**Kick-off: sprung drive wheel for our warehouse AGVs**

Our sites run light guided vehicles of about 300 kg on two shifts, and our own workshops repair them. We need a driven wheel with suspension, complete with its motor controller. Two per vehicle will steer by speed difference. We expect to build 400 a year. This is a middle-priced product: downtime costs us more than a few better parts.

**Vehicle interface**
- The module bolts under a flat chassis by four M8 screws on 127 x 65 mm.
- Chassis face to floor: at most 185 mm at rated load. Ground clearance: at least 20 mm.
- Room: 190 mm along the direction of travel and 270 mm along the axle, cable excluded.
- The controller goes in the vehicle's closed electrical bay, within 200 x 130 x 95 mm plus wiring room.
- Module and controller together: at most 10 kg.

**Performance**
- 200 W drive on the 24 V battery, at least 0.6 m/s.
- Rated wheel load 800 N. When the castors lift, one module may briefly carry 1,500 N.
- Pull at the tread: 220 N continuous, 450 N for starting. The structure must take 520 N in any horizontal direction at rated load.
- Floors have bumps and dips of 8 mm. In a dip the wheel must still deliver its continuous pull.

**Control**
- Commands arrive over RS-485.
- Opening the vehicle's stop contact must remove drive without relying on software.
- Vehicles park on level floors, so the wheel need not hold them.

**Upkeep**
- Indoor, dry, dusty floors.
- A worn wheel must come off without opening the gearing, and a failed motor must be exchangeable as a tested unit.
- Wheel bearings should last 20,000 running hours.

Processes and suppliers are open.

# The design

**Keeping the wheel on the floor**

I start with height. At rated load I have 185 mm from chassis to floor, and the wheel needs at least 8 mm of travel each way. I choose 20 mm of stroke with rated load in the middle. A 135 mm wheel with its axle 110 mm from the mounting face when extended then stands 110 + 67.5 - 10 = 167.5 mm high at rated load.

A swing arm is the obvious suspension. In 190 mm of length its arm can be about 100 mm. Even with the pivot at axle height, a 450 N pull changes the wheel load by 450 x 67.5 / 100 = 304 N, up or down with direction. These vehicles drive both ways, so I take a vertical slider and pay in guide friction instead.

The slider runs on two 20 mm hardened rods, 110 mm apart. The tread's centre lies 45 mm in front of them. Springs round the rods would be tidy, but only 25 mm is free between plate and bushes, while a suitable spring is 38 mm long when solid. So two springs stand between the rods, shifted 3 mm toward the wheel, which cuts the load's lever to 42 mm.

Each spring has 3.8 mm wire, 30 mm outside diameter, 8 active coils and 84 mm free length. Its rate is 81,500 x 3.8^4 / (8 x 26.2^3 x 8) = 14.8 N/mm. At 67 mm extended length the pair gives 500 N, at mid-stroke 800 N and closed 1,090 N.

Side force loads the guides hardest. The floor is 91.5 mm from the middle of the bushes, so each takes (520 x 91.5 + 800 x 42) / 2 = 41 N m. A ball bushing of this size carries less, by my recollection of catalogues. I use 80 mm plain bushes with a graphite-bronze liner at each end. At mid-stroke each rod bends with (520 x 146.5 + 800 x 42) / 2 = 55 N m where it enters the plate, or about 72 MPa around its screw hole. It is pressed 15 mm deep and screwed down.

Polyurethane buffers touch after 16 mm. At 20 mm the carrier lands on a steel post inside each spring, with the tyre still 1.5 mm off the plate. Washers on the rod ends stop the extension.

**Thirty to one in a straight line**

A 200 W motor at 3,000 rpm gives 0.64 N m. With 30 to 1 the wheel turns at 100 rpm, or 0.71 m/s, and at 90% efficiency it gets 0.64 x 30 x 0.9 = 17.3 N m. That is 256 N at the tread.

A right-angle drive would shorten the axle line. But reducer, adapter and motor are 129 mm long; with 25 mm for half a bevel box and 67.5 mm of wheel they need 221.5 mm along the travel, where I have 190. Everything therefore goes on the wheel's axis. A single planetary stage with an 18-tooth sun would need a ring of 522 teeth, so I use two: 18/36/90 teeth at module 0.6, then 18/27/72 at module 0.8. They give 6 and 5 to 1, and both rings fit one 68 mm bore.

At the peak of 35 N m the second sun carries 7 N m, or 7,000 / 7.2 / 3 = 324 N per planet. The second sun and the planets are case-hardened. The first planet carrier floats, so its sun can settle among the planets. The planets run on needle bearings.

**An overhung wheel**

If the wheel bearings started behind the 50 mm thick carrier, the outer one would see 4.3 times the wheel load. I pass the reducer's nose through the carrier instead. Two 25 x 42 x 12 tapered bearings, back to back, have load centres 22 mm apart, and the tread lies 70.5 mm from the far one. The outer bearing takes 800 x 70.5 / 22 = 2.6 kN. The spacer between the cones is picked by length for 0.02 mm of preload.

The hub sits on a 22 mm shaft seat with a 6 x 6 x 22 key. Under rated load and 520 N from the side, the shaft sees (800 x 41 + 520 x 67.5) / 882 = 77 MPa where the keyseat weakens it. At 35 N m the key bears 3,180 N on 2.5 x 16 mm, or 80 MPa, before the light press fit helps.

That fit makes removal hard, and the 2 mm behind the wheel leaves no room for puller jaws. So the hub's recess is threaded M30 x 1.5 for a screw-in puller. The polyurethane tyre is cured onto a grooved, knurled rim; hub and tyre are exchanged together.

**Making 400 a year**

At this volume I mill plate, carrier, housing, shields and adapter from 6061 rather than pay for casting tools. Bores that must line up are cut in one set-up. The hub is turned C45, the output shaft pre-hardened 42CrMo4. Bearings, bushes, seal, buffers and the frameless motor kit are bought.

**Motor and controller**

The motor has its own flange, the adapter plate, so it is built and run before it meets the reducer. Three Hall latches read a ring magnet on the shaft. Three phase and five Hall cores leave in one 9 mm cable through an M16 gland, with a slack loop for the stroke.

In the controller, six transistors are screwed to a finned heat sink. At 9.6 A, two conducting at 8 milliohms lose 9.6² x 0.016 = 1.5 W, plus switching. The sink's upper rib is cut away so that the main board drops over their legs, which are then soldered from above. The stop contact removes the high-side drivers' supply and drops a latch that blocks their inputs. The low sides then brake the wheel.

**Assembly and repair**

Bearings, shaft and output ring go into the housing, which is screwed to the carrier. The wheel is pressed on while the shaft's disc is still open to an anvil. Planets, first stage and motor follow from behind. Last, the slider goes over rods and springs, and long stop screws wind it down.

In service, one M6 screw and a washer free the wheel for the puller. Four outside M5 screws free the motor. The reducer's own screws lie behind the wheel, so that job starts with wheel removal.

**Against the brief**

- Mounting: met, four M8 on 127 x 65 mm.
- Height and clearance: met, 167.5 of 185 mm at rated load and 22.5 mm under the carrier against 20. Wear and squash of the tyre may take 2.5 mm, which sets its wear limit.
- Room: met, 165 of 190 mm along the travel and 242 of 270 mm along the axle over the gland.
- Controller: met, 178 x 116 x 84 mm over ears and plugs, within 200 x 130 x 95.
- Mass: 7.9 kg estimated against 10. Plate and carrier are solid, so the first unit gets weighed.
- Power and speed: met on rating, 200 W at 24 V and 0.71 m/s. At the battery's lowest 20 V it may fall to 0.71 x 20 / 24 = 0.59 m/s or less, under the 0.6 asked; the motor's speed curve must settle that, and if it falls short, a faster winding is needed.
- Rated load: the springs carry 800 N at mid-stroke; spring and tyre life are to be tested.
- Pull: 256 N at the motor's rating; continuous duty is to be tested for heat. For starting, the drive gives 512 N at twice rated current, but 450 N needs a grip of 0.56. That isn't shown for dusty floors; if they give less, tyre compound or wheel load must change.
- 1,500 N: the shaft sees 70 MPa and the outer bearing 4.8 kN. To be tested.
- 520 N sideways: shaft and rods stay below 80 MPa, and lower still along the travel. The whole load path is to be tested.
- Floor: travel met, 10 mm each way. In an 8 mm dip the springs give 560 N. I estimate up to 150 N of guide friction, which leaves 410 N and needs a grip of 0.54 for 220 N. To be tested; if it slips, softer springs with more preload are needed.
- RS-485 and stop: the circuits are planned, but their chips aren't in the model yet; the firmware is still to be written, and both are to be tested on the bench.
- Dust: lip seal and sealed motor bearings, to be tested.
- Wheel and motor exchange: the layout allows both, and the gears stay covered when the wheel comes off. But the seal runs on the hub, so the outer bearing lies open to dust until the new wheel is on; the puller kit needs a cap for it. The forces to draw a wheel off and on are to be tested.
- Bearing life: estimated well above 20,000 h, to be tested. Those 120 million turns at 2.6 kN take a rating of 2.6 x 120^0.3 = 10.9 kN, and this size has clearly more by my recollection of catalogues; side force and preload must still be added.
- Volume suits the processes; cost is not yet worked out.

Some weak spots remain. The spring preload can't be adjusted. In the carrier only 2.5 mm of metal separates the spring pockets from the counterbores of the two reducer screws nearest the base plate. The posts land there, so this web must be worked out for 1,500 N before release; M5 x 50 screws in counterbores only 8 mm deep would thicken it. Nothing holds the wheel at standstill, and the braking resistors are not meant for a long descent.

design.py (build123d, millimetres) builds the pieces and their assembly, and ends with product, the parts list, where each made piece names the folder of its shop programs. Its other words: bodies: what moves as one, the first standing still; joins: how the copies of a body hold; joints: a tree, each at 0 in the pose drawn; holds_by: the pair that keeps a setting, or hand, or load; stops: copies that meet at the end of a range; couples: gears, screws, belts and cables; springs: their two ends; cables: drawn only; order: each copy with the way it comes from, and how far; show: about six seconds of the product at work; stands: false if it is held, hung or bolted down; mounted: what a wall, door or bench holds; planet: wheels on a carrier; bends: pressed aside as the other moves; part_of: the larger machine; carries: the load of its use; yearly: how many are made in a year; spec: the ratings, loads, sizes and flows of such a product; drives: what moves each axis. Part 1 of 2:

FILE: design.py
"""Sprung AGV drive wheel, 200 W, 30 to 1, with its brushless driver. Reducer and guides are greased at assembly."""

import math

from build123d import *


# ---------------------------------------------------------------- shop standards
LEAD = 0.5  # lead-in chamfer on seats, spigots and shaft ends
SLIP = 0.02  # off the shaft of a locating fit
SPIGOT_PLAY = 0.04  # off a milled spigot
PRESS = 0.03  # interference of a press fit
BEARING_FIT = {10: 0.004, 15: 0.005, 25: 0.007}  # the middle of k5 under an inner ring of this bore
GLUE_GAP = 0.06
PITCH = {3: 0.5, 4: 0.7, 5: 0.8, 6: 1, 8: 1.25, 16: 1.5, 30: 1.5}
TAP_DRILL = {3: 2.5, 4: 3.3, 5: 4.2, 6: 5, 8: 6.8, 16: 14.5, 30: 28.5}
CLEARANCE = {3: 3.4, 4: 4.5, 5: 5.5, 6: 6.6, 8: 9}
COUNTERBORE = {4: 7.5, 5: 9.5}
CAP_HEAD = {3: (5.5, 2.5), 4: (7, 3), 5: (8.5, 4)}  # ISO 4762: head, socket
SUNK_HEAD = {3: (6.72, 2), 6: (13.44, 4), 8: (17.92, 5)}  # ISO 10642: head, socket
RUN_OUT = 2  # pitches drilled beyond a blind thread

# ---------------------------------------------------------------- base and suspension
BASE_L, BASE_W, BASE_T, BASE_BEVEL = 154, 84, 21, 4
MOUNT_X, MOUNT_Y = 127, 65  # four M8 for the vehicle's chassis
AXLE_Z = 110
STROKE = 20
ROD_X, ROD_D, ROD_PLAY = 55, 20, 0.01  # g6
ROD_SEAT_DEPTH, ROD_PRESS = 15, 0.04  # pressed in, and screwed down on its end face
ROD_SCREW_SINK, ROD_THREAD = 0.3, 17
STOP_D, STOP_T, STOP_THREAD = 33, 4.5, 28  # the stop screws are long enough to wind the springs down from free
SPRING_X, SPRING_Y = 17, -3  # toward the wheel, which eases the guides
SPRING_D, SPRING_WIRE, SPRING_COILS, SPRING_FREE = 30, 3.8, 8, 84  # the pair gives 500 N extended and the rated 800 N at mid-stroke
SPRING_POCKET_D, BASE_POCKET, CARRIER_POCKET = 31, 10, 24
STOP_POST_D, STOP_POST_FOOT_D, STOP_POST_FOOT_L = 14, 10, 10  # inside each spring: it ends the stroke before the tyre meets the plate
CARRIER_L, CARRIER_T, CARRIER_H, CARRIER_Z = 165, 50, 101, 54
CARRIER_SIDE_H, CARRIER_FLAT = 71, 60
CARRIER_CORNER = 0.5  # breaks the edges from face to face
STOP_BORE_D = 34
STOP_FLOOR = 58
BUSH_D, BUSH_L, BUSH_SEAL_D = 32, 80, 28  # plain bushing to the LMK20L pattern: a graphite-bronze liner 25 long and a seal at each end
BUSH_BORE = 20.04  # E7, as sold
BUSH_FLANGE, BUSH_FLANGE_D, BUSH_FLANGE_T = 42, 54, 8
BUSH_PCD, BUSH_SCREW_D, BUSH_SCREW_SINK, BUSH_THREAD = 43, 9, 5.1, 11
BUFFER_D, BUFFER_BORE, BUFFER_T = 32, 20.5, 9
NOSE_D, FLANGE_PCD = 50, 70  # 60 frame: 50 pilot, four holes on a 70 circle
NOSE_SCREW_SINK, NOSE_THREAD = 18, 9.5

ROD_Z = BASE_T - ROD_SEAT_DEPTH
ROD_SEAT_D = ROD_D - ROD_PLAY - ROD_PRESS
SPRING_Z = BASE_T - BASE_POCKET
SPRING_FITTED = CARRIER_Z + CARRIER_POCKET - SPRING_Z
STOP_POST_L = SPRING_FITTED - STROKE
BUSH_Z = CARRIER_Z - BUSH_FLANGE_T
ROD_L = BUSH_Z + BUSH_L - ROD_Z
AXLE_H = AXLE_Z - CARRIER_Z

# ---------------------------------------------------------------- wheel; *_Y are stations along the axle
WHEEL_Y, TYRE_D, TYRE_W, TYRE_EDGE = -63, 135, 36, 2
HUB_D, DISH_D, DISH_DEPTH, DISH_FILLET, DISH_BEVEL = 100, 84, 30, 10, 1.2
RECESS_D, RECESS_DEPTH = 30, 38
RELIEF_D, RELIEF_W = 30.5, 2.65  # ends the recess's thread, M30 x 1.5 for a flywheel puller, which draws a worn wheel off
RIM_GROOVES, RIM_GROOVE_W, RIM_GROOVE_D = (8, 22), 6, 96  # with the knurl between them they key the tyre to the rim
HUB_BOSS_D, HUB_BOSS_END, HUB_NECK_D = 44, 49, 35
HUB_WASHER_D, HUB_WASHER_T = 27, 4
AXLE_D, AXLE_FIT, AXLE_THREAD = 22, 0.015, 15  # H7/m6: the hub is drawn on by a stud in the end thread
KEY_W, KEY_L, KEYSEAT_DEPTH, KEYWAY_DEPTH, KEY_START = 6, 22, 3.5, 2.8, 1.5  # DIN 6885 A 6 x 6 x 22

# ---------------------------------------------------------------- reducer
GEARBOX, GEARBOX_CORNER, ADAPTER_CORNER = 80, 8, 2
GEARBOX_Y, ADAPTER_Y, MOTOR_Y = CARRIER_T / 2, 63, 78
RATING_PLATE = (52, 14, 0.4)
B32905, B6902, B6000 = (25, 42, 12), (15, 28, 7), (10, 26, 8)  # bore, outside, width
CUP_W, CUP_FIT, RACE_D = 9, 0.02, (39.4, 35.6)  # tapered roller bearing 32905: its cup in an N7 bore, and both ends of the cup's race
NOSE_Y, SEAL_D, SEAL_W = -11, 45, 7  # shaft seal 35 x 45 x 7
OUTER_BEARING_Y, SPACER_L = 0, 5  # back to back; the inner spacer is picked by length to preload the pair by 0.02
INNER_LAND_D, OUTER_LAND_D = 30, 37  # shoulders for a cone and for a cup
CIRCLIP_GROOVE_D, CIRCLIP_GROOVE_W, CIRCLIP_T = 44.5, 1.85, 1.75  # DIN 472, bore 42
DISC_Y, DISC_D, DISC_ROOM_D, RING_Y = 30, 49, 52, 38  # the output shaft's planet disc
DISC_SETBACK = 0.25  # of its face from the ring's seat: room for a bearing that is over width, and for the circlip's float
RING_D, RING_FLAT, RING_PRESS = 68, 1.2, 0.09  # still tight when the housing is warm
SUN_TEETH, BACKLASH = 18, 0.04
IN_MODULE, IN_PLANET_TEETH, IN_RING_TEETH = 0.6, 36, 90  # 6 to 1
OUT_MODULE, OUT_PLANET_TEETH, OUT_RING_TEETH = 0.8, 27, 72  # 5 to 1
PLANETS, OUT_PLANET_W, IN_PLANET_W, END_PLAY = 3, 10, 8, 0.25
PIN_D, NEEDLE_D = 8, 12  # HK0810 and HK0808 on DIN 5402 rollers, which are round to their ends
OUT_PIN_L, IN_PIN_L = 18, 16
PLANET_WASHER_D, PLANET_WASHER_BORE, PLANET_WASHER_T = 14, 8.1, 0.5  # DIN 988; it holds each planet off its carrier and the housing
PLANET_CARRIER_D, PLANET_CARRIER_T = 50, 7.5
SUN_STUB_D, SUN_STUB_L, KNURL = 10, 5.8, 0.1
PINION_ROOM_D, PINION_ROOM = 15, 1.5  # in the planet carrier, clear of the motor pinion's end
THRUST_T, THRUST_D, THRUST_BORE = 0.91, 67.6, 18
STACK_PLAY = 0.15  # behind rings and thrust plates, so that the adapter seats on the housing
ADAPTER_SCREWS, ADAPTER_SCREW_SINK, ADAPTER_THREAD = 64, 5.5, 12

INNER_BEARING_Y = OUTER_BEARING_Y + B32905[2] + SPACER_L
SHOULDER_Y = INNER_BEARING_Y + B32905[2]
CIRCLIP_Y = INNER_BEARING_Y - CIRCLIP_T
CUP_SEAT_D = B32905[1] - CUP_FIT
AXLE_Y = WHEEL_Y + RECESS_DEPTH + LEAD
HUB_L = OUTER_BEARING_Y - WHEEL_Y
OUT_RING_W = PLANET_WASHER_T + OUT_PLANET_W + END_PLAY
IN_RING_W = PLANET_CARRIER_T + PLANET_WASHER_T + IN_PLANET_W + 2 * END_PLAY
DISC_FACE_Y = RING_Y - DISC_SETBACK
OUT_PLANET_Y, OUT_SUN_Y = DISC_FACE_Y + PLANET_WASHER_T, RING_Y + PLANET_WASHER_T
IN_RING_Y = RING_Y + OUT_RING_W + THRUST_T
PLANET_CARRIER_Y = IN_RING_Y + END_PLAY
IN_PLANET_Y = PLANET_CARRIER_Y + PLANET_CARRIER_T + PLANET_WASHER_T
ADAPTER_RECESS = IN_RING_Y + IN_RING_W + THRUST_T + STACK_PLAY - ADAPTER_Y
OUT_SUN_W = PLANET_CARRIER_Y - OUT_SUN_Y
IN_ORBIT = IN_MODULE * (SUN_TEETH + IN_PLANET_TEETH) / 2
OUT_ORBIT = OUT_MODULE * (SUN_TEETH + OUT_PLANET_TEETH) / 2
IN_RATIO, OUT_RATIO = 1 + IN_RING_TEETH / SUN_TEETH, 1 + OUT_RING_TEETH / SUN_TEETH
SET_SCREW_Y = (RING_Y + OUT_RING_W / 2, IN_RING_Y + PLANET_CARRIER_T)

# ---------------------------------------------------------------- motor
MOTOR, MOTOR_BEVEL = 60, 4
BODY_Y, REAR_SHIELD_Y, COVER_Y, MOTOR_END_Y = 90, 125, 135, 154
PILOT_L, SPIGOT_L, COVER_PILOT_L = 3, 2, 1.5
STATOR_D, STATOR_BORE, STACK_L, SLOTS = 54, 30, 30, 12
STATOR_SHRINK = 0.09  # the body goes on at 150 C, and still grips with half of this at 90 C
BODY_LIP_D, FRONT_ROOM_D = 52, 49  # the stack stops on the body's lip
# A screw in the stator's groove turns a tooth to each Hall latch, and two flats in line turn the sensing magnet to the rotor's poles
STATOR_GROOVE_W, STATOR_GROOVE_DEPTH, STATOR_SCREW_Y = 3.1, 1.2, 119
ROTOR_FLAT, SENSE_FLAT = 6.2, 3.2  # from the axis
TOOTH_W, SLOT_FROM_D, SLOT_TO_D, SLOT_MOUTH = 4, 33, 47.4, 2
COIL_W, COIL_FROM_D, COIL_TO_D, END_TURNS, STAR_RING_T = 8.4, 34, 46, 5, 2
ROTOR_D, ROTOR_CORE_D, ROTOR_SEAT_D, POLES, MAGNET_W = 29, 24, 14, 8, 8.5
WINDING_ROOM_D, FRONT_ROOM, REAR_ROOM, BEARING_BOSS_D = 51, 5.5, 6, 31
FRONT_BEARING_Y, FRONT_LIP_D, REAR_LIP_D, WAVE_GAP = 77, 24, 20, 1
WAVE_D, WAVE_BORE, WAVE_T, WAVES, WAVE_SQUEEZE = 25.6, 21, 0.3, 3, 0.3
NECK_D, COLLAR_D = 9, 18
TIE_BOLT_SINK, TIE_BOLT_THREAD = 4.5, 8.6
SENSE_D, SENSE_BORE, SENSE_T, SENSE_GAP = 20, 8, 2, 0.5  # leaves 1.3 to the Hall latches
LEAD_HOLE_D, LEAD_HOLE_R, GROMMET_BORE, GROMMET_LIP = 9, 20.5, 6, 0.45
COVER_ROOM_D, COVER_WALL, GLAND_R = 52, 5, 17
CABLE_D, PHASE_D, SIGNAL_D, SUPPLY_D = 9, 2.6, 1.3, 2.6
COVER_SCREWS = (53, 30)
BOARD_T, STACK_GAP = 1.6, 5  # a board, and the spacer under it
HALL_BOARD_D, HALL_BOARD_EDGE, HALL_SCREWS = 48, 6, 38
HALL_SOCKET_AT, HALL_PITCH = -18, 2  # JST PH

BODY_BORE = STATOR_D - STATOR_SHRINK
STATOR_Y = (BODY_Y + REAR_SHIELD_Y - STACK_L) / 2
SHIELD_END_Y = COVER_Y + COVER_PILOT_L
SENSE_Y = SHIELD_END_Y + SENSE_GAP
HALL_BOARD_Y = SHIELD_END_Y + STACK_GAP
IN_SUN_W = IN_PLANET_W + 2 * END_PLAY
MOTOR_SHAFT_Y = IN_PLANET_Y - END_PLAY

# ---------------------------------------------------------------- driver, from the left front corner of its fins
DRIVER_AT, DRIVER_TURN = (167, 70, 0), -11
SINK_L, SINK_H, SINK_DEPTH, FINS, FIN_T = 160, 70, 24, 11, 2
SINK_WEB, RIB_DEPTH = 5, 9
RIBS = ((0, 10), (59, 66))  # from and to, over the sink's foot
RIB_GAP, RIB_PLAY = (14, 147), 1  # here the upper rib is cut away: the board drops over the screwed transistors, which are then soldered from above
DRIVER_DEPTH, CHASSIS_T, EAR, EAR_FROM, EAR_CORNER = 116, 3.04, 9, 22, 2
EAR_SLOT_W, EAR_SLOT_DEPTH, EAR_SLOT_Y = 4.5, 4, (40, 98)
SHEET_T, BEND_R, COVER_INSET, SEAM = 1.21, 1.21, 2, 0.3
CASE_SCREW_Y, CASE_SCREW_Z = 29, (6, 62.5)
FOOT_SCREW_X, FOOT_SCREW_Y, SINK_THREAD = (25, 80, 135), 26, 6
POST_L = 55
STACK_POSTS = [(x, y) for x in (10.5, 45) for y in (38, 106)]
BOARD_POSTS = [(70, 66), (122.75, 66), (122.75, 99), (150.5, 42), (150.5, 106)]  # the middle ones take the push on terminals and plugs
MAIN_BOARD, DISPLAY_BOARD = (6, 24.5, 155, 111), (6, 33.5, 50, 111)  # x0, y0, x1, y1
BOARD_HOLE_D, BOARD_CORNER = 3.2, 2
FET_X0, FET_PITCH, FET_PAD_T, FET_LEG, FET_TAB_T = 75, 12.5, 0.3, 2.7, 2.7  # TO-220F
DIGITS_X, DISPLAY_Y, DIGITS_W, DIGITS_L, DIGITS_H = 23, 74, 16, 30.2, 7
KEY_X, KEY_PITCH, KEY_STEM_D, KEY_HOLE_D = 37, 16, 3.5, 4.5
JACK_AT, JACK_W, JACK_L, JACK_H = (62, 87), 16, 16.5, 15
SIGNAL_PITCH, SIGNAL_Y, SIGNAL_PLUG_X, HALL_PLUG_X = 3.81, 90, 96, 132.5
HEADER_W, HEADER_H, PLUG_NOSE = 7.25, 9.2, 6.7  # upright header MCV 1,5-G-3,81
PLUG_W, PLUG_H, PLUG_ENTRY_Y = 12.3, 15, 2.5  # plug FRONT-MC 1,5-ST-3,81, with wire entries and screws on top
BARRIER_AT, BARRIER_PITCH, BARRIER_W, BARRIER_DECK, BARRIER_H = (116.5, 54), 10, 16, 14, 21
KNOB_AT, KNOB_D, KNOB_H, POT_SHAFT_D = (150, 88), 8, 4, 3
STACK_HEADER_AT, STACK_SOCKET_H = (46, 72), 3.5
WINDOW_PLAY, INCH_PITCH = 0.5, 2.54

DRIVER_H = CHASSIS_T + SINK_H
FIN_PITCH = (SINK_H - FIN_T) / (FINS - 1)
FET_X = [FET_X0 + k * FET_PITCH for k in range(6)]
FET_Y = SINK_DEPTH + FET_PAD_T
FET_SCREW_Z = FIN_T / 2 + 5.5 * FIN_PITCH  # midway between two fins
MAIN_BOARD_Z = CHASSIS_T + POST_L
MAIN_TOP_Z = MAIN_BOARD_Z + BOARD_T
DISPLAY_BOARD_Z = MAIN_TOP_Z + STACK_GAP
DISPLAY_TOP_Z = DISPLAY_BOARD_Z + BOARD_T
PLUG_TOP_Z = MAIN_TOP_Z + HEADER_H + PLUG_H
DIGITS_AT = [(DIGITS_X, DISPLAY_Y + side * DIGITS_L / 2) for side in (-1, 1)]
KEYS_AT = [(KEY_X, DISPLAY_Y + (k - 1.5) * KEY_PITCH) for k in range(4)]


# ================================================================ patterns and outlines
def row(count, pitch):
    return [(k - (count - 1) / 2) * pitch for k in range(count)]


def circle_of(count, radius, start=0):
    return [(radius * math.cos(a), radius * math.sin(a)) for a in (math.radians(start + k * 360 / count) for k in range(count))]


def corners(width, height):
    return [(x * width / 2, y * height / 2) for x, y in ((1, 1), (-1, 1), (-1, -1), (1, -1))]


def bevelled(width, height, bevel):
    """A rectangle with its corners cut off, counter-clockwise."""
    x, y = width / 2, height / 2
    return [(x, y - bevel), (x - bevel, y), (bevel - x, y), (-x, y - bevel), (-x, bevel - y), (bevel - x, -y), (x - bevel, -y), (x, bevel - y)]


def stepped(steps, start=0, lead=LEAD, bore=False):
    """Corners (diameter, z) of a turned outline from its steps (diameter, end); every outside corner is chamfered."""
    way, z, points = -1 if bore else 1, start, []
    for k, (d, end) in enumerate(steps):
        rises = k == 0 or way * (d - steps[k - 1][0]) > 0
        falls = k == len(steps) - 1 or way * (d - steps[k + 1][0]) > 0
        points += [(d - 2 * way * lead, z), (d, z + lead)] if rises else [(d, z)]
        points += [(d, end - lead), (d - 2 * way * lead, end)] if falls else [(d, end)]
        z = end
    return points


def half_section(outside, inside=None):
    inside = inside or [(0, outside[0][1]), (0, outside[-1][1])]
    with BuildSketch(Plane.XZ) as section:
        Polygon(*[(d / 2, z) for d, z in outside + inside[::-1]], align=None)
    return section.sketch


def flank(module, teeth, radii, thinner):
    """(radius, half angle) of a 20 degree involute tooth at these radii."""
    pressure, pitch_r = math.radians(20), module * teeth / 2
    base_r = pitch_r * math.cos(pressure)
    involute = lambda angle: math.tan(angle) - angle
    half = (math.pi * module / 2 - thinner) / (2 * pitch_r) + involute(pressure)
    return [(r, half - involute(math.acos(min(base_r / r, 1)))) for r in radii]


def spur_teeth(module, teeth):
    pitch_r = module * teeth / 2
    root_r, tip_r = pitch_r - 1.25 * module, pitch_r + module
    foot_r = max(root_r, pitch_r * math.cos(math.radians(20)))
    side = flank(module, teeth, (root_r, foot_r, pitch_r, tip_r), BACKLASH)
    with BuildSketch() as gear:
        with BuildLine():
            for k in range(teeth):
                at = lambda r, angle, k=k: (r * math.cos(angle + k * math.tau / teeth), r * math.sin(angle + k * math.tau / teeth))
                up, down = [at(r, -a) for r, a in side], [at(r, a) for r, a in side]
                for points in (up, down):
                    if foot_r > root_r:
                        Line(*points[:2])
                    ThreePointArc(*points[1:])
                ThreePointArc(up[-1], at(tip_r, 0), down[-1])
                Line(down[0], at(root_r, math.tau / teeth - side[0][1]))
        make_face()
    return gear.sketch


def ring_bore_d(module, teeth):
    return module * (teeth - 1.7)  # tips shortened to clear the planets' roots


def ring_teeth(module, teeth):
    """The broach's outline, with a gap on +x."""
    pitch_r = module * teeth / 2
    side = flank(module, teeth, (ring_bore_d(module, teeth) / 2, pitch_r, pitch_r + 1.25 * module), -BACKLASH)
    gap = [(r, -a) for r, a in side] + side[::-1]
    return [(r * math.cos(a + k * math.tau / teeth), r * math.sin(a + k * math.tau / teeth)) for k in range(teeth) for r, a in gap]


def tip_d(module, teeth):
    return module * (teeth + 2)


UP, DOWN = (Align.CENTER, Align.CENTER, Align.MIN), (Align.CENTER, Align.CENTER, Align.MAX)


def top(z):
    return Plane.XY.offset(z)


def underside(z=0):
    return Plane(origin=(0, 0, z), x_dir=(1, 0, 0), z_dir=(0, 0, -1))


def blind(d, depth):
    Cylinder(d / 2, depth, align=DOWN, mode=Mode.SUBTRACT)


def seat(d, depth):
    """A bore with its lead-in."""
    blind(d, depth)
    Cone(d / 2, d / 2 + LEAD, LEAD, align=DOWN, mode=Mode.SUBTRACT)


def tapped(d, depth):
    blind(d, depth)
    blind(TAP_DRILL[d], depth + RUN_OUT * PITCH[d])


def countersink(d, sink=0):
    """A hole's seat for an ISO 10642 head that lies this far under the face."""
    r, hole_r = SUNK_HEAD[d][0] / 2 + sink, CLEARANCE[d] / 2
    Cone(hole_r, r, r - hole_r, align=DOWN, mode=Mode.SUBTRACT)


def spigot(d, length):
    Cylinder(d / 2, length - LEAD, align=UP)
    with Locations((0, 0, length - LEAD)):
        Cone(d / 2, d / 2 - LEAD, LEAD, align=UP)


MOUNT_HOLES = corners(MOUNT_X, MOUNT_Y)
RODS_AT = [(-ROD_X, 0), (ROD_X, 0)]
SPRINGS_AT = [(-SPRING_X, SPRING_Y), (SPRING_X, SPRING_Y)]
BUSH_HOLES = circle_of(4, BUSH_PCD / 2, 45)
BUSH_SCREWS = [(x + u, v) for x, _ in RODS_AT for u, v in BUSH_HOLES]
FLANGE_HOLES = circle_of(4, FLANGE_PCD / 2, 45)
ADAPTER_HOLES = corners(ADAPTER_SCREWS, ADAPTER_SCREWS)
COVER_HOLES = corners(*COVER_SCREWS)
HALL_HOLES = [(x, 0) for x in row(2, HALL_SCREWS)]
IN_PINS, OUT_PINS = circle_of(PLANETS, IN_ORBIT), circle_of(PLANETS, OUT_ORBIT)
BASE_OUTLINE = bevelled(BASE_L, BASE_W, BASE_BEVEL)
MOTOR_OUTLINE = bevelled(MOTOR, MOTOR, MOTOR_BEVEL)
CARRIER_OUTLINE = [(CARRIER_L / 2, 0), (CARRIER_L / 2, CARRIER_SIDE_H), (CARRIER_FLAT / 2, CARRIER_H),
                   (-CARRIER_FLAT / 2, CARRIER_H), (-CARRIER_L / 2, CARRIER_SIDE_H), (-CARRIER_L / 2, 0)]


# ================================================================ base and suspension
def make_base_plate():
    with BuildPart() as plate:
        with BuildSketch():
            Polygon(*BASE_OUTLINE, align=None)
        extrude(amount=BASE_T)
        with Locations(top(BASE_T)):
            with Locations(*MOUNT_HOLES):
                seat(8, BASE_T)
            with Locations(*RODS_AT):
                seat(ROD_SEAT_D, ROD_SEAT_DEPTH)
                blind(CLEARANCE[8], BASE_T)
            with Locations(*SPRINGS_AT):
                seat(SPRING_POCKET_D, BASE_POCKET)
        with Locations(top(SPRING_Z)), Locations(*SPRINGS_AT):
            seat(STOP_POST_FOOT_D, SPRING_Z)
        with Locations(underside()), Locations(*RODS_AT):
            countersink(8, ROD_SCREW_SINK)
    return plate.part


ROD_OUTLINE = stepped([(ROD_D - ROD_PLAY, ROD_L)])


def make_guide_rod():
    with BuildPart() as rod:
        revolve(half_section(ROD_OUTLINE), Axis.Z)
        with Locations(underside()):
            tapped(8, ROD_THREAD)
        with Locations(top(ROD_L)):
            tapped(6, STOP_THREAD)
    return rod.part


def plain_ring(d, bore, length, lead=0.3):
    return stepped([(d, length)], lead=lead), stepped([(bore, length)], lead=lead, bore=True)


STOP_WASHER = plain_ring(STOP_D, CLEARANCE[6], STOP_T)


def make_stop_washer():
    with BuildPart() as washer:
        revolve(half_section(*STOP_WASHER), Axis.Z)
        with Locations(top(STOP_T)):
            countersink(6)
    return washer.part


STOP_POST = stepped([(STOP_POST_FOOT_D + PRESS, 0), (STOP_POST_D, STOP_POST_L)], start=-STOP_POST_FOOT_L)


def make_stop_post():
    with BuildPart() as post:
        revolve(half_section(STOP_POST), Axis.Z)
    return post.part


def make_spring():
    """The room that the coil takes as fitted."""
    with BuildPart() as spring:
        Cylinder(SPRING_D / 2, SPRING_FITTED, align=UP)
        Hole(SPRING_D / 2 - SPRING_WIRE)
    return spring.part


def make_carrier():
    front = Plane(origin=(0, -CARRIER_T / 2, AXLE_H), x_dir=(1, 0, 0), z_dir=(0, -1, 0))
    back = Plane(origin=(0, CARRIER_T / 2, AXLE_H), x_dir=(1, 0, 0), z_dir=(0, 1, 0))
    with BuildPart() as carrier:
        with BuildSketch(Plane.XZ) as outline:
            Polygon(*CARRIER_OUTLINE, align=None)
            fillet(outline.vertices(), CARRIER_CORNER)
        extrude(amount=CARRIER_T / 2, both=True)
        with Locations(back):
            seat(NOSE_D, CARRIER_T)
        with Locations(front), Locations(*FLANGE_HOLES):
            blind(COUNTERBORE[5], NOSE_SCREW_SINK)
            blind(CLEARANCE[5], CARRIER_T)
        with Locations(underside()):
            with Locations(*RODS_AT):
                seat(BUSH_D, STOP_FLOOR)
            with Locations(*BUSH_SCREWS):
                tapped(5, BUSH_THREAD)
            with Locations(*[(x, -y) for x, y in SPRINGS_AT]):
                seat(SPRING_POCKET_D, CARRIER_POCKET)
        with Locations(top(CARRIER_H)), Locations(*RODS_AT):
            blind(STOP_BORE_D, CARRIER_H - STOP_FLOOR)
    return carrier.part


def make_guide_bush():
    with BuildPart() as bush:
        revolve(half_section(stepped([(BUSH_FLANGE_D, BUSH_FLANGE_T), (BUSH_D - SLIP, BUSH_L)], lead=0.3)), Axis.Z)
        Hole(BUSH_BORE / 2)
        with Locations(underside(), top(BUSH_L)):
            blind(BUSH_SEAL_D, LEAD)
        Box(BUSH_FLANGE, BUSH_FLANGE, BUSH_L, align=UP, mode=Mode.INTERSECT)
        with Locations(underside()), Locations(*BUSH_HOLES):
            blind(BUSH_SCREW_D, BUSH_SCREW_SINK)
            blind(CLEARANCE[5], BUSH_FLANGE_T)
    return bush.part


def make_buffer():
    with BuildPart() as buffer:
        Cylinder(BUFFER_D / 2, BUFFER_T, align=DOWN)
        fillet(buffer.edges().filter_by(GeomType.CIRCLE).sort_by(Axis.Z)[0], 1)
        Hole(BUFFER_BORE / 2)
    return buffer.part


# ================================================================ wheel
HUB_RIM = [(HUB_D, 0), *[corner for z in RIM_GROOVES for corner in ((HUB_D, z), (RIM_GROOVE_D, z), (RIM_GROOVE_D, z + RIM_GROOVE_W), (HUB_D, z + RIM_GROOVE_W))],
           (HUB_D, TYRE_W)]
HUB_BACK = [(HUB_BOSS_D, TYRE_W), *stepped([(HUB_BOSS_D, HUB_BOSS_END), (HUB_NECK_D, HUB_L - 1), (INNER_LAND_D + 2 * LEAD, HUB_L)])[2:]]
HUB_DISH = [(DISH_D + 2 * DISH_BEVEL, 0), (DISH_D, DISH_BEVEL), (DISH_D, DISH_DEPTH)]
HUB_BORE = stepped([(RECESS_D, RECESS_DEPTH), (AXLE_D, HUB_L)], start=DISH_DEPTH, bore=True)


def make_hub():
    with BuildPart() as hub:
        revolve(half_section(HUB_RIM + HUB_BACK, HUB_DISH + HUB_BORE), Axis.Z)
        floor = hub.edges().filter_by(GeomType.CIRCLE).filter_by_position(Axis.Z, DISH_DEPTH, DISH_DEPTH)
        fillet(floor.sort_by(SortBy.RADIUS)[-1], DISH_FILLET)
        with Locations(top(RECESS_DEPTH)):
            blind(RELIEF_D, RELIEF_W)
        with BuildSketch(top(RECESS_DEPTH)):
            Rectangle(AXLE_D / 2 + KEYWAY_DEPTH, KEY_W, align=(Align.MIN, Align.CENTER))
        extrude(amount=HUB_L, mode=Mode.SUBTRACT)
    return hub.part


def make_tyre():
    with BuildPart() as tyre:
        revolve(half_section([(TYRE_D, 0), (TYRE_D, TYRE_W)], HUB_RIM), Axis.Z)
        fillet(tyre.edges().filter_by(GeomType.CIRCLE).group_by(SortBy.RADIUS)[-1], TYRE_EDGE)
    return tyre.part


HUB_WASHER = plain_ring(HUB_WASHER_D, CLEARANCE[6], HUB_WASHER_T)


def make_hub_washer():
    with BuildPart() as washer:
        revolve(half_section(*HUB_WASHER), Axis.Z)
    return washer.part


def make_key():
    with BuildPart() as key:
        with BuildSketch(Plane.YZ):
            SlotOverall(KEY_L, KEY_W, rotation=90)
        extrude(amount=KEY_W)
    return key.part


# ================================================================ reducer; z runs from the wheel to the motor, +y is down
OUTPUT_SHAFT_STEPS = [(d, y - AXLE_Y) for d, y in (
    (AXLE_D + AXLE_FIT, OUTER_BEARING_Y + LEAD), (B32905[0] + BEARING_FIT[B32905[0]], SHOULDER_Y), (INNER_LAND_D + 2 * LEAD, DISC_Y), (DISC_D, DISC_FACE_Y))]
OUTPUT_SHAFT = stepped(OUTPUT_SHAFT_STEPS)
KEY_Z, KEYSEAT_X = KEY_START + KEY_L / 2, AXLE_D / 2 - KEYSEAT_DEPTH


def make_output_shaft():
    with BuildPart() as shaft:
        revolve(half_section(OUTPUT_SHAFT), Axis.Z)
        with Locations(underside()):
            tapped(6, AXLE_THREAD)
        with Locations(top(DISC_FACE_Y - AXLE_Y)), Locations(*OUT_PINS):
            seat(PIN_D - PRESS, DISC_FACE_Y - SHOULDER_Y)
        with BuildSketch(Plane.YZ.offset(KEYSEAT_X)), Locations((0, KEY_Z)):
            SlotOverall(KEY_L, KEY_W, rotation=90)
        extrude(amount=KEYSEAT_DEPTH, mode=Mode.SUBTRACT)
    return shaft.part


INNER_SPACER = plain_ring(INNER_LAND_D, B32905[0] + 0.2, SPACER_L)
OUTER_SPACER = plain_ring(B32905[1] - 0.2, OUTER_LAND_D, SPACER_L - CIRCLIP_T)


def make_inner_spacer():
    with BuildPart() as spacer:
        revolve(half_section(*INNER_SPACER), Axis.Z)
    return spacer.part


def make_outer_spacer():
    with BuildPart() as spacer:
        revolve(half_section(*OUTER_SPACER), Axis.Z)
    return spacer.part


def make_bearing_cone():
    """The inner ring with its rollers and cage, large end down."""
    width, (large, small) = B32905[2], (d - 0.2 for d in RACE_D)
    with BuildPart() as cone:
        revolve(half_section([(INNER_LAND_D + 2, 0), (INNER_LAND_D + 2, 1), (large, 1.5), (large, width - CUP_W), (small + 0.2, width - LEAD),
                              (INNER_LAND_D, width - LEAD), (INNER_LAND_D, width)], stepped([(B32905[0], width)], lead=0.3, bore=True)), Axis.Z)
    return cone.part


def make_bearing_cup():
    width = B32905[2]
    with BuildPart() as cup:
        revolve(half_section(stepped([(B32905[1], width)], start=width - CUP_W, lead=0.3), list(zip(RACE_D, (width - CUP_W, width)))), Axis.Z)
    return cup.part


HOUSING_L, NOSE_L = ADAPTER_Y - GEARBOX_Y, GEARBOX_Y - NOSE_Y


def make_gear_housing():
    with BuildPart() as housing:
        with BuildSketch():
            RectangleRounded(GEARBOX, GEARBOX, GEARBOX_CORNER)
        extrude(amount=HOUSING_L)
        with Locations(underside()):
            spigot(NOSE_D - SPIGOT_PLAY, NOSE_L)
            with Locations(*FLANGE_HOLES):
                tapped(5, NOSE_THREAD)
        with Locations(underside(-NOSE_L)):
            seat(SEAL_D, SEAL_W)
        with Locations(top(HOUSING_L)):
            seat(RING_D, ADAPTER_Y - RING_Y)
            blind(DISC_ROOM_D, ADAPTER_Y - DISC_Y + LEAD)
            with Locations(*ADAPTER_HOLES):
                tapped(5, ADAPTER_THREAD)
        with Locations(top(DISC_Y - LEAD - GEARBOX_Y), underside(SEAL_W - NOSE_L)):
            seat(CUP_SEAT_D, DISC_Y - LEAD - NOSE_Y - SEAL_W)
        with Locations(top(CIRCLIP_Y + CIRCLIP_GROOVE_W - GEARBOX_Y)):
            blind(CIRCLIP_GROOVE_D, CIRCLIP_GROOVE_W)
        with Locations(*[Plane(origin=(0, GEARBOX / 2, y - GEARBOX_Y), z_dir=(0, 1, 0)) for y in SET_SCREW_Y]):
            blind(5, GEARBOX / 2)
    return housing.part


def ring_gear(module, teeth, width):
    with BuildPart() as ring:
        revolve(half_section(stepped([(RING_D + RING_PRESS, width)])), Axis.Z)
        with BuildSketch():
            Polygon(*ring_teeth(module, teeth), align=None)
            with Locations((0, RING_D / 2 - RING_FLAT)):
                Rectangle(RING_D, 2 * RING_FLAT, align=(Align.CENTER, Align.MIN))
        extrude(amount=width, mode=Mode.SUBTRACT)
    return ring.part


def make_output_ring():
    return ring_gear(OUT_MODULE, OUT_RING_TEETH, OUT_RING_W)


def make_input_ring():
    return ring_gear(IN_MODULE, IN_RING_TEETH, IN_RING_W)


def planet_gear(module, teeth, width):
    with BuildPart() as planet:
        extrude(spur_teeth(module, teeth), width, dir=(0, 0, 1))
        with Locations(top(width)):
            seat(NEEDLE_D - SLIP, width)
    return planet.part


def make_output_planet():
    return planet_gear(OUT_MODULE, OUT_PLANET_TEETH, OUT_PLANET_W)


def make_input_planet():
    return planet_gear(IN_MODULE, IN_PLANET_TEETH, IN_PLANET_W)


def make_output_sun():
    with BuildPart() as sun:
        extrude(spur_teeth(OUT_MODULE, SUN_TEETH), OUT_SUN_W, dir=(0, 0, 1))
        with Locations(top(OUT_SUN_W)):
            spigot(SUN_STUB_D + KNURL, SUN_STUB_L)  # straight knurl
    return sun.part


PLANET_CARRIER = (stepped([(PLANET_CARRIER_D, PLANET_CARRIER_T)]),
                  stepped([(SUN_STUB_D, PLANET_CARRIER_T - PINION_ROOM), (PINION_ROOM_D, PLANET_CARRIER_T)], lead=0.3, bore=True))


def make_planet_carrier():
    with BuildPart() as carrier:
        revolve(half_section(*PLANET_CARRIER), Axis.Z)
        with Locations(top(PLANET_CARRIER_T)), Locations(*IN_PINS):
            seat(PIN_D - PRESS, PLANET_CARRIER_T)
    return carrier.part


def make_thrust_plate():
    with BuildPart() as plate:
        Cylinder(THRUST_D / 2, THRUST_T, align=UP)
        Hole(THRUST_BORE / 2)
    return plate.part


ADAPTER_T = MOTOR_Y - ADAPTER_Y
ADAPTER_RECESS_D = RING_D + RING_PRESS + SPIGOT_PLAY  # the input ring is its pilot


def make_adapter_plate():
    with BuildPart() as adapter:
        with BuildSketch():
            RectangleRounded(GEARBOX, GEARBOX, ADAPTER_CORNER)
        extrude(amount=ADAPTER_T)
        with Locations(underside()):
            seat(ADAPTER_RECESS_D, ADAPTER_RECESS)
        with Locations(top(ADAPTER_T)):
            seat(NOSE_D, ADAPTER_T)
            with Locations(*FLANGE_HOLES):
                tapped(4, TIE_BOLT_THREAD)
            with Locations(*ADAPTER_HOLES):
                blind(COUNTERBORE[5], ADAPTER_SCREW_SINK)
                blind(CLEARANCE[5], ADAPTER_T)
    return adapter.part


def make_rating_plate():
    with BuildPart() as plate:
        with BuildSketch():
            RectangleRounded(*RATING_PLATE[:2], 1)
        extrude(amount=RATING_PLATE[2])
    return plate.part


def make_lip_seal():
    with BuildPart() as seal:
        revolve(half_section(stepped([(SEAL_D, SEAL_W)]), [(HUB_NECK_D + 1, 0), (HUB_NECK_D + 1, 4), (HUB_NECK_D - 0.1, 5), (HUB_NECK_D + 1.5, SEAL_W)]), Axis.Z)
        with BuildSketch(top(SEAL_W)):
            Circle(SEAL_D / 2 - 1.2)
            Circle(HUB_NECK_D / 2 + 2, mode=Mode.SUBTRACT)
        extrude(amount=1.5 - SEAL_W, mode=Mode.SUBTRACT)
    return seal.part


def make_circlip():
    with BuildPart() as clip:
        with BuildSketch():
            Circle(CIRCLIP_GROOVE_D / 2)
            Circle(OUTER_LAND_D / 2, mode=Mode.SUBTRACT)
            with Locations((0, -CIRCLIP_GROOVE_D / 2)):
                Rectangle(9, 12, mode=Mode.SUBTRACT)
            with Locations(*[(x, -18.8) for x in row(2, 14)]):
                Circle(1, mode=Mode.SUBTRACT)
        extrude(amount=CIRCLIP_T)
    return clip.part


# ================================================================ motor
FRONT_SHIELD_T, BODY_L = BODY_Y - MOTOR_Y, REAR_SHIELD_Y - BODY_Y
REAR_SHIELD_T, COVER_L = COVER_Y - REAR_SHIELD_Y, MOTOR_END_Y - COVER_Y


def motor_frame(holes, d):
    with BuildSketch() as frame:
        Polygon(*MOTOR_OUTLINE, align=None)
        with Locations(*holes):
            Circle(CLEARANCE[d] / 2, mode=Mode.SUBTRACT)
    return frame.sketch


def make_front_shield():
    with BuildPart() as shield:
        extrude(motor_frame(FLANGE_HOLES, 4), FRONT_SHIELD_T)
        with Locations(underside()):
            spigot(NOSE_D - SPIGOT_PLAY, PILOT_L)
        with Locations(top(FRONT_SHIELD_T)):
            spigot(BODY_LIP_D - SPIGOT_PLAY, SPIGOT_L)
        with Locations(top(FRONT_SHIELD_T + SPIGOT_L)):
            blind(FRONT_ROOM_D, FRONT_ROOM + SPIGOT_L)
        with Locations(top(FRONT_SHIELD_T - FRONT_ROOM)):
            seat(B6902[1], BODY_Y - FRONT_ROOM - FRONT_BEARING_Y)
        Hole(FRONT_LIP_D / 2)
    return shield.part


def make_motor_body():
    with BuildPart() as body:
        extrude(motor_frame(FLANGE_HOLES, 4), BODY_L)
        with Locations(underside()):
            seat(BODY_LIP_D, BODY_L)
        with Locations(top(BODY_L)):
            seat(BODY_BORE, REAR_SHIELD_Y - STATOR_Y)
        with Locations(Plane(origin=(0, MOTOR / 2, STATOR_SCREW_Y - BODY_Y), z_dir=(0, 1, 0))):
            blind(3, MOTOR / 2)
    return body.part


def make_rear_shield():
    with BuildPart() as shield:
        extrude(motor_frame(FLANGE_HOLES, 4), REAR_SHIELD_T)
        with Locations(underside()):
            spigot(BODY_BORE - SPIGOT_PLAY, SPIGOT_L)
        with Locations(top(REAR_SHIELD_T)):
            spigot(COVER_ROOM_D - 2 * SPIGOT_PLAY, COVER_PILOT_L)
            with Locations(*FLANGE_HOLES):
                blind(COUNTERBORE[4], TIE_BOLT_SINK)
        with Locations(underside(-SPIGOT_L)):
            blind(WINDING_ROOM_D, REAR_ROOM + SPIGOT_L)
        Cylinder(BEARING_BOSS_D / 2, REAR_ROOM, align=UP)
        with Locations(underside()):
            seat(B6000[1], B6000[2] + WAVE_GAP)
        Hole(REAR_LIP_D / 2)
        with Locations((0, LEAD_HOLE_R)):
            Hole(LEAD_HOLE_D / 2)
        with Locations(*COVER_HOLES, *HALL_HOLES):
            Hole(3 / 2)
    return shield.part


def make_rear_cover():
    with BuildPart() as cover:
        extrude(motor_frame(COVER_HOLES, 3), COVER_L)
        with Locations(underside()):
            seat(COVER_ROOM_D, COVER_L - COVER_WALL)
        with Locations((0, GLAND_R)):
            Hole(16 / 2)  # M16 x 1.5 for the gland
    return cover.part


MOTOR_SHAFT_STEPS = [(d, y - MOTOR_SHAFT_Y) for d, y in (
    (NECK_D, FRONT_BEARING_Y), (B6902[0] + BEARING_FIT[B6902[0]], FRONT_BEARING_Y + B6902[2]), (COLLAR_D, STATOR_Y),
    (ROTOR_SEAT_D + PRESS, REAR_SHIELD_Y), (B6000[0] + BEARING_FIT[B6000[0]], SENSE_Y), (SENSE_BORE - GLUE_GAP, SENSE_Y + SENSE_T))]
MOTOR_SHAFT = stepped(MOTOR_SHAFT_STEPS, lead=0.3)
SHAFT_FLATS = ((ROTOR_FLAT, STATOR_Y, REAR_SHIELD_Y), (SENSE_FLAT, SENSE_Y, SENSE_Y + SENSE_T))  # height, from, to


def make_motor_shaft():
    with BuildPart() as shaft:
        revolve(half_section(MOTOR_SHAFT), Axis.Z)
        extrude(spur_teeth(IN_MODULE, SUN_TEETH), IN_SUN_W, dir=(0, 0, 1))
        for height, start, end in SHAFT_FLATS:
            with Locations((height, 0, start - MOTOR_SHAFT_Y)):
                Box(COLLAR_D, COLLAR_D, end - start, align=(Align.MIN, Align.CENTER, Align.MIN), mode=Mode.SUBTRACT)
    return shaft.part


def d_bore(d, flat):
    with BuildSketch() as bore:
        Circle(d / 2)
        with Locations((flat + SLIP, 0)):
            Rectangle(d, d, align=(Align.MIN, Align.CENTER), mode=Mode.SUBTRACT)
    return bore.sketch


def make_stator():
    with BuildPart() as stator:
        with BuildSketch():
            Circle(STATOR_D / 2)
            Circle(SLOT_TO_D / 2, mode=Mode.SUBTRACT)
            Circle(SLOT_FROM_D / 2)
            with PolarLocations(0, SLOTS):
                Rectangle(SLOT_TO_D / 2 + 1, TOOTH_W, align=(Align.MIN, Align.CENTER))
            Circle(STATOR_BORE / 2, mode=Mode.SUBTRACT)
            with PolarLocations(STATOR_BORE / 2, SLOTS, 180 / SLOTS):
                Rectangle(SLOT_FROM_D - STATOR_BORE + 0.4, SLOT_MOUTH, mode=Mode.SUBTRACT)
            with Locations((0, STATOR_D / 2)):
                Rectangle(STATOR_GROOVE_W, 2 * STATOR_GROOVE_DEPTH, mode=Mode.SUBTRACT)
        extrude(amount=STACK_L)
    return stator.part


def make_winding():
    with BuildPart() as coil:
        with BuildSketch(Plane.YZ.offset(COIL_FROM_D / 2)), Locations((0, STACK_L / 2)):
            RectangleRounded(COIL_W, STACK_L + 2 * END_TURNS, 3)
            Rectangle(TOOTH_W, STACK_L, mode=Mode.SUBTRACT)
        extrude(amount=(COIL_TO_D - COIL_FROM_D) / 2)
    with BuildPart() as winding:
        with PolarLocations(0, SLOTS):
            add(coil.part)
        with BuildSketch(top(STACK_L + END_TURNS + STAR_RING_T)):
            Circle(COIL_TO_D / 2 + 1)
            Circle(COIL_FROM_D / 2 + 0.5, mode=Mode.SUBTRACT)
        extrude(amount=-STAR_RING_T - LEAD)
    return winding.part


def make_rotor():
    with BuildPart() as rotor:
        with BuildSketch():
            with PolarLocations(0, POLES):
                Rectangle(ROTOR_D, MAGNET_W, align=(Align.MIN, Align.CENTER))
            Circle(ROTOR_D / 2, mode=Mode.INTERSECT)
            Circle(ROTOR_CORE_D / 2)
        extrude(amount=STACK_L)
        extrude(d_bore(ROTOR_SEAT_D, ROTOR_FLAT), STACK_L, mode=Mode.SUBTRACT)
        with Locations(underside()):
            seat(ROTOR_SEAT_D, LEAD)
    return rotor.part


def make_sensing_magnet():
    with BuildPart() as magnet:
        Cylinder(SENSE_D / 2, SENSE_T, align=UP)
        extrude(d_bore(SENSE_BORE, SENSE_FLAT), SENSE_T, mode=Mode.SUBTRACT)
    return magnet.part


def make_sleeve(d, bore, length):
    with BuildPart() as sleeve:
        Cylinder(d / 2, length, align=UP)
        Hole(bore / 2)
    return sleeve.part


def race_d(bore, outside):
    return bore + 0.32 * (outside - bore)


def make_inner_ring(bore, outside, width):
    return make_sleeve(race_d(bore, outside), bore, width)


def make_outer_ring(bore, outside, width):
    with BuildPart() as ring:
        Cylinder(outside / 2, width, align=UP)
        chamfer(ring.edges().filter_by(GeomType.CIRCLE), 0.3)
        Hole(race_d(bore, outside) / 2 + 0.25)
    return ring.part


def make_wave_washer():
    """It stands on the rear shield's lip, and its crests press on the bearing's outer ring."""
    rise, steps = WAVE_GAP + WAVE_SQUEEZE - WAVE_T, 8
    with BuildPart() as wave:
        for k in range(steps + 1):
            with BuildSketch(Plane.XZ.rotated((0, 0, k * 360 / WAVES / steps))):
                with Locations((WAVE_BORE / 2, -rise * math.sin(math.pi * k / steps) ** 2)):
                    Rectangle((WAVE_D - WAVE_BORE) / 2, WAVE_T, align=(Align.MIN, Align.MAX))
        loft(ruled=True)
    with BuildPart() as washer:
        with PolarLocations(0, WAVES):
            add(wave.part)
    return washer.part


def make_grommet():
    wall, lip_d = REAR_SHIELD_T + COVER_PILOT_L - REAR_ROOM, LEAD_HOLE_D + 2 * GROMMET_LIP
    with BuildPart() as grommet:
        revolve(half_section([(LEAD_HOLE_D - 1, -wall - 1), (lip_d, -wall), (LEAD_HOLE_D, -wall), (LEAD_HOLE_D, 0), (lip_d + 0.5, 0), (lip_d + 0.5, 1)]), Axis.Z)
        Hole(GROMMET_BORE / 2)
    return grommet.part


def make_gland():
    with BuildPart() as gland:
        Cylinder(16 / 2, 8, align=DOWN)
        with BuildSketch():
            RegularPolygon(19 / 2, 6, major_radius=False)
        extrude(amount=3.5)
        Cylinder(15.2 / 2, 5.5, align=UP)
        revolve(half_section([(21.2, 5.5), (21.2, 19), (20.1, 20.1), (15.2, 25)]), Axis.Z)
        Hole(CABLE_D / 2)  # tightened on the jacket
    return gland.part


# ================================================================ boards and what stands on them; pins are (x, y) about each part's origin
HALL_SOCKET_PINS = [(x, 0) for x in row(5, HALL_PITCH)]
BARRIER_PINS = [(x, 0) for x in row(6, BARRIER_PITCH)]
SIGNAL_PINS, HALL_HEADER_PINS = ([(x, 0) for x in row(ways, SIGNAL_PITCH)] for ways in (12, 6))
JACK_PINS = [(x, 2 + INCH_PITCH * (k % 2)) for k, x in enumerate(row(8, INCH_PITCH / 2))]
FET_PINS = [(x, FET_LEG) for x in row(3, INCH_PITCH)]
POT_PINS = [(-INCH_PITCH, -1.5), (0, 1.5), (INCH_PITCH, -1.5)]
STACK_PINS = [(0, y) for y in row(4, INCH_PITCH)]
DIGIT_PINS = [(side * 2.5 * INCH_PITCH, side * y) for side in (1, -1) for y in row(6, INCH_PITCH)]
KEY_PINS = [(0, y) for y in row(2, 5)]
PIN_HOLE, POWER_PIN_HOLE, FET_PIN_HOLE = 0.9, 2, 1.2
HEADER_PIN, HEADER_PIN_HOLE, STACK_PIN, STACK_PIN_HOLE = 0.8, 1.2, 0.64, 1  # square pins, and their holes
PIN_TAIL = BOARD_T + 1

def notched(x0, y0, x1, y1):
    """The main board's corners, counter-clockwise: it passes between the ends of the heat sink's upper rib."""
    left, right, back = RIB_GAP[0] + RIB_PLAY, RIB_GAP[1] - RIB_PLAY, SINK_DEPTH + RIB_DEPTH + RIB_PLAY
    return [(left, y0), (right, y0), (right, back), (x1, back), (x1, y1), (x0, y1), (x0, back), (left, back)]


def placed(pins, *places):
    return [(x + u, y + v) for x, y in places for u, v in pins]


def legs(pins, hole):
    with Locations(*pins):
        Cylinder(hole / 2 - 0.1, PIN_TAIL, align=DOWN)


def square_legs(pins, side):
    with Locations(*pins):
        Box(side, side, PIN_TAIL, align=DOWN)


def board_outline(x0, y0, x1, y1):
    with BuildSketch() as outline:
        with Locations(((x0 + x1) / 2, (y0 + y1) / 2)):
            RectangleRounded(x1 - x0, y1 - y0, BOARD_CORNER)
    return outline.sketch


def make_hall_board():
    with BuildPart() as board:
        with BuildSketch():
            Circle(HALL_BOARD_D / 2)
            with Locations((0, HALL_BOARD_EDGE)):
                Rectangle(HALL_BOARD_D, HALL_BOARD_D, align=(Align.CENTER, Align.MIN), mode=Mode.SUBTRACT)
        extrude(amount=BOARD_T)
        with Locations(*HALL_HOLES):
            Hole(BOARD_HOLE_D / 2)
        with Locations(*placed(HALL_SOCKET_PINS, (0, HALL_SOCKET_AT))):
            Hole(PIN_HOLE / 2)
    return board.part


def make_main_board():
    with BuildPart() as board:
        with BuildSketch() as outline:
            Polygon(*notched(*MAIN_BOARD), align=None)
            fillet(outline.vertices(), BOARD_CORNER)
        extrude(amount=BOARD_T)
        with Locations(*STACK_POSTS, *BOARD_POSTS):
            Hole(BOARD_HOLE_D / 2)
        with Locations(*placed(BARRIER_PINS, BARRIER_AT)):
            Hole(POWER_PIN_HOLE / 2)
        with Locations(*placed(FET_PINS, *[(x, FET_Y) for x in FET_X])):
            Hole(FET_PIN_HOLE / 2)
        with Locations(*placed(SIGNAL_PINS, (SIGNAL_PLUG_X, SIGNAL_Y)), *placed(HALL_HEADER_PINS, (HALL_PLUG_X, SIGNAL_Y))):
            Hole(HEADER_PIN_HOLE / 2)
        with Locations(*placed(STACK_PINS, STACK_HEADER_AT)):
            Hole(STACK_PIN_HOLE / 2)
        with Locations(*placed(JACK_PINS, JACK_AT), *placed(POT_PINS, KNOB_AT)):
            Hole(PIN_HOLE / 2)
    return board.part


def make_display_board():
    with BuildPart() as board:
        extrude(board_outline(*DISPLAY_BOARD), BOARD_T)
        with Locations(*STACK_POSTS):
            Hole(BOARD_HOLE_D / 2)
        with Locations(*placed(STACK_PINS, STACK_HEADER_AT)):
            Hole(STACK_PIN_HOLE / 2)
        with Locations(*placed(DIGIT_PINS, *DIGITS_AT), *placed(KEY_PINS, *KEYS_AT)):
            Hole(PIN_HOLE / 2)
    return board.part


def make_hall_socket():
    with BuildPart() as socket:
        with Locations((0, 2.2)):
            Box(11.9, 7.6, 4.8, align=UP)
        with Locations((0, 3.5, 0.6)):
            Box(10.7, 5, 3.6, align=UP, mode=Mode.SUBTRACT)
            Box(3, 5, 4.2, align=UP, mode=Mode.SUBTRACT)
        legs(HALL_SOCKET_PINS, PIN_HOLE)
    return socket.part


def make_hall_lead_plug():
    with BuildPart() as plug:
        with Locations((0, 4.5, 0.6)):
            Box(10.7 + PRESS, 7, 3.6, align=UP)
            Box(2.8, 7, 4.2, align=UP)  # polarising rib
    return plug.part


def make_transistor():
    """TO-220F, hanging from the board: the origin is its screw hole, on the face that lies on the pad."""
    with BuildPart() as fet:
        with BuildSketch(Plane.YZ):
            Polygon((0, -3.2), (FET_TAB_T, -3.2), (FET_TAB_T, 3.5), (4.6, 3.5), (4.6, 12.6), (0, 12.6), align=None)
        extrude(amount=5, both=True)
        with Locations(Plane.XZ):
            Hole(BOARD_HOLE_D / 2)
        with Locations(*[(x, y, 12) for x, y in FET_PINS]):
            Cylinder(FET_PIN_HOLE / 2 - 0.1, POST_L + PIN_TAIL - FET_SCREW_Z - 12, align=UP)
    return fet.part


def make_thermal_pad():
    with BuildPart() as pad:
        with BuildSketch(Plane.XZ):
            with Locations((0, 4.5)):
                Rectangle(len(FET_X) * FET_PITCH, 19)
            with GridLocations(FET_PITCH, 1, len(FET_X), 1):
                Circle(CLEARANCE[3] / 2, mode=Mode.SUBTRACT)
        extrude(amount=-FET_PAD_T)
    return pad.part


BARRIER_L, BARRIER_WALL = len(BARRIER_PINS) * BARRIER_PITCH + 2, 2


def make_power_terminal():
    with BuildPart() as strip:
        Box(BARRIER_L, BARRIER_W, BARRIER_H, align=UP)
        fillet(strip.edges().filter_by(Axis.X).group_by(Axis.Z)[-1], 2)
        with Locations(*[(x, y, BARRIER_DECK) for x, y in BARRIER_PINS]):
            Box(BARRIER_PITCH - BARRIER_WALL, BARRIER_W, BARRIER_H, align=UP, mode=Mode.SUBTRACT)
        with Locations(*BARRIER_PINS):
            Hole(POWER_PIN_HOLE / 2 - 0.1)
    return strip.part


def make_terminal_clamp():
    with BuildPart() as clamp:
        Box(7.4, 7.4, 3, align=UP)
        Cylinder(3.3, 5.4, align=UP)
        fillet(clamp.edges().group_by(Axis.Z)[-1], 1.5)
        with Locations(top(5.4)):
            Box(4, 0.9, 1.6, align=DOWN, mode=Mode.SUBTRACT)
            Box(0.9, 4, 1.6, align=DOWN, mode=Mode.SUBTRACT)
        Cylinder(POWER_PIN_HOLE / 2 - 0.1, BARRIER_DECK + PIN_TAIL, align=DOWN)
    return clamp.part


def header_l(pins):
    return len(pins) * SIGNAL_PITCH + 1.4


def make_header(pins):
    with BuildPart() as header:
        Box(header_l(pins), HEADER_W, HEADER_H, align=UP)
        with Locations(top(HEADER_H)), Locations((0, 0.4)):  # off centre, so the plug enters one way only
            Box(len(pins) * SIGNAL_PITCH, HEADER_W - 2.4, PLUG_NOSE, align=DOWN, mode=Mode.SUBTRACT)
        square_legs(pins, HEADER_PIN)
    return header.part


def make_plug(pins):
    with BuildPart() as plug:
        Box(len(pins) * SIGNAL_PITCH, PLUG_W, PLUG_H, align=UP)
        chamfer(plug.edges().filter_by(Axis.X).group_by(Axis.Z)[-1].sort_by(Axis.Y)[0], 1.5)
        with Locations((0, 0.4)):
            Box(len(pins) * SIGNAL_PITCH, HEADER_W - 2.4 + PRESS, PLUG_NOSE, align=DOWN)
        with Locations(top(PLUG_H)), Locations(*pins):
            with Locations((0, PLUG_ENTRY_Y)):
                Box(2.4, 2.8, 4, align=DOWN, mode=Mode.SUBTRACT)  # wire entries
            with Locations((0, -PLUG_ENTRY_Y)):
                blind(2.8, 2)  # clamp screws
                Box(2.2, 0.5, 2.6, align=DOWN, mode=Mode.SUBTRACT)
    return plug.part


def make_data_jack():
    with BuildPart() as jack:
        Box(JACK_W, JACK_L, JACK_H, align=UP)
        with BuildSketch(top(JACK_H)):  # RJ45 mouth with its latch notch
            with Locations((0, -6)):
                for width, height in ((11.9, 8), (6.3, 10.5), (4.1, 12.5)):
                    Rectangle(width, height, align=(Align.CENTER, Align.MIN))
        extrude(amount=2 - JACK_H, mode=Mode.SUBTRACT)
        legs(JACK_PINS, PIN_HOLE)
    return jack.part


def make_digits():
    with BuildPart() as digits:
        Box(DIGITS_W, DIGITS_L, DIGITS_H, align=UP)
        with BuildSketch(top(DIGITS_H)), GridLocations(1, DIGITS_L / 3, 1, 3):
            with GridLocations(4.8, 1, 3, 1):
                Rectangle(1, 4)
            with GridLocations(4.8, 5.4, 2, 2):
                Rectangle(3.8, 1)
        extrude(amount=-0.3, mode=Mode.SUBTRACT)
        legs(DIGIT_PINS, PIN_HOLE)
    return digits.part


def make_push_key():
    with BuildPart() as key:
        Box(6, 6, 3.5, align=UP)
        Cylinder(KEY_STEM_D / 2, 9, align=UP)
        legs(KEY_PINS, PIN_HOLE)
    return key.part


KNOB_Z = DRIVER_H + 0.6


def make_speed_pot():
    with BuildPart() as pot:
        Box(7, 7, 5, align=UP)
        Cylinder(POT_SHAFT_D / 2, KNOB_Z + KNOB_H - 1 - MAIN_TOP_Z, align=UP)
        legs(POT_PINS, PIN_HOLE)
    return pot.part


def make_knob():
    with BuildPart() as knob:
        Cylinder(KNOB_D / 2, KNOB_H, align=UP)
        fillet(knob.edges().group_by(Axis.Z)[-1], 0.8)
        with Locations(underside()):
            blind(POT_SHAFT_D - PRESS, KNOB_H - 1)
    return knob.part


STACK_BASE_H = STACK_GAP - STACK_SOCKET_H


def make_stack_header():
    with BuildPart() as header:
        Box(INCH_PITCH, len(STACK_PINS) * INCH_PITCH, STACK_BASE_H, align=UP)
        with Locations(*STACK_PINS):
            Box(STACK_PIN, STACK_PIN + PRESS, STACK_BASE_H + 3, align=UP)
        square_legs(STACK_PINS, STACK_PIN)
    return header.part


def make_stack_socket():
    with BuildPart() as socket:
        Box(INCH_PITCH, len(STACK_PINS) * INCH_PITCH, STACK_SOCKET_H, align=UP)
        with Locations(top(STACK_SOCKET_H)), Locations(*STACK_PINS):
            Box(STACK_PIN, STACK_PIN, 3.2, align=DOWN, mode=Mode.SUBTRACT)
        square_legs(STACK_PINS, STACK_PIN)
    return socket.part


def make_post():
    with BuildPart() as post:
        with BuildSketch():
            RegularPolygon(5.5 / 2, 6, major_radius=False)
        extrude(amount=POST_L)
        with Locations(top(POST_L), underside()):
            blind(3, 10)
    return post.part
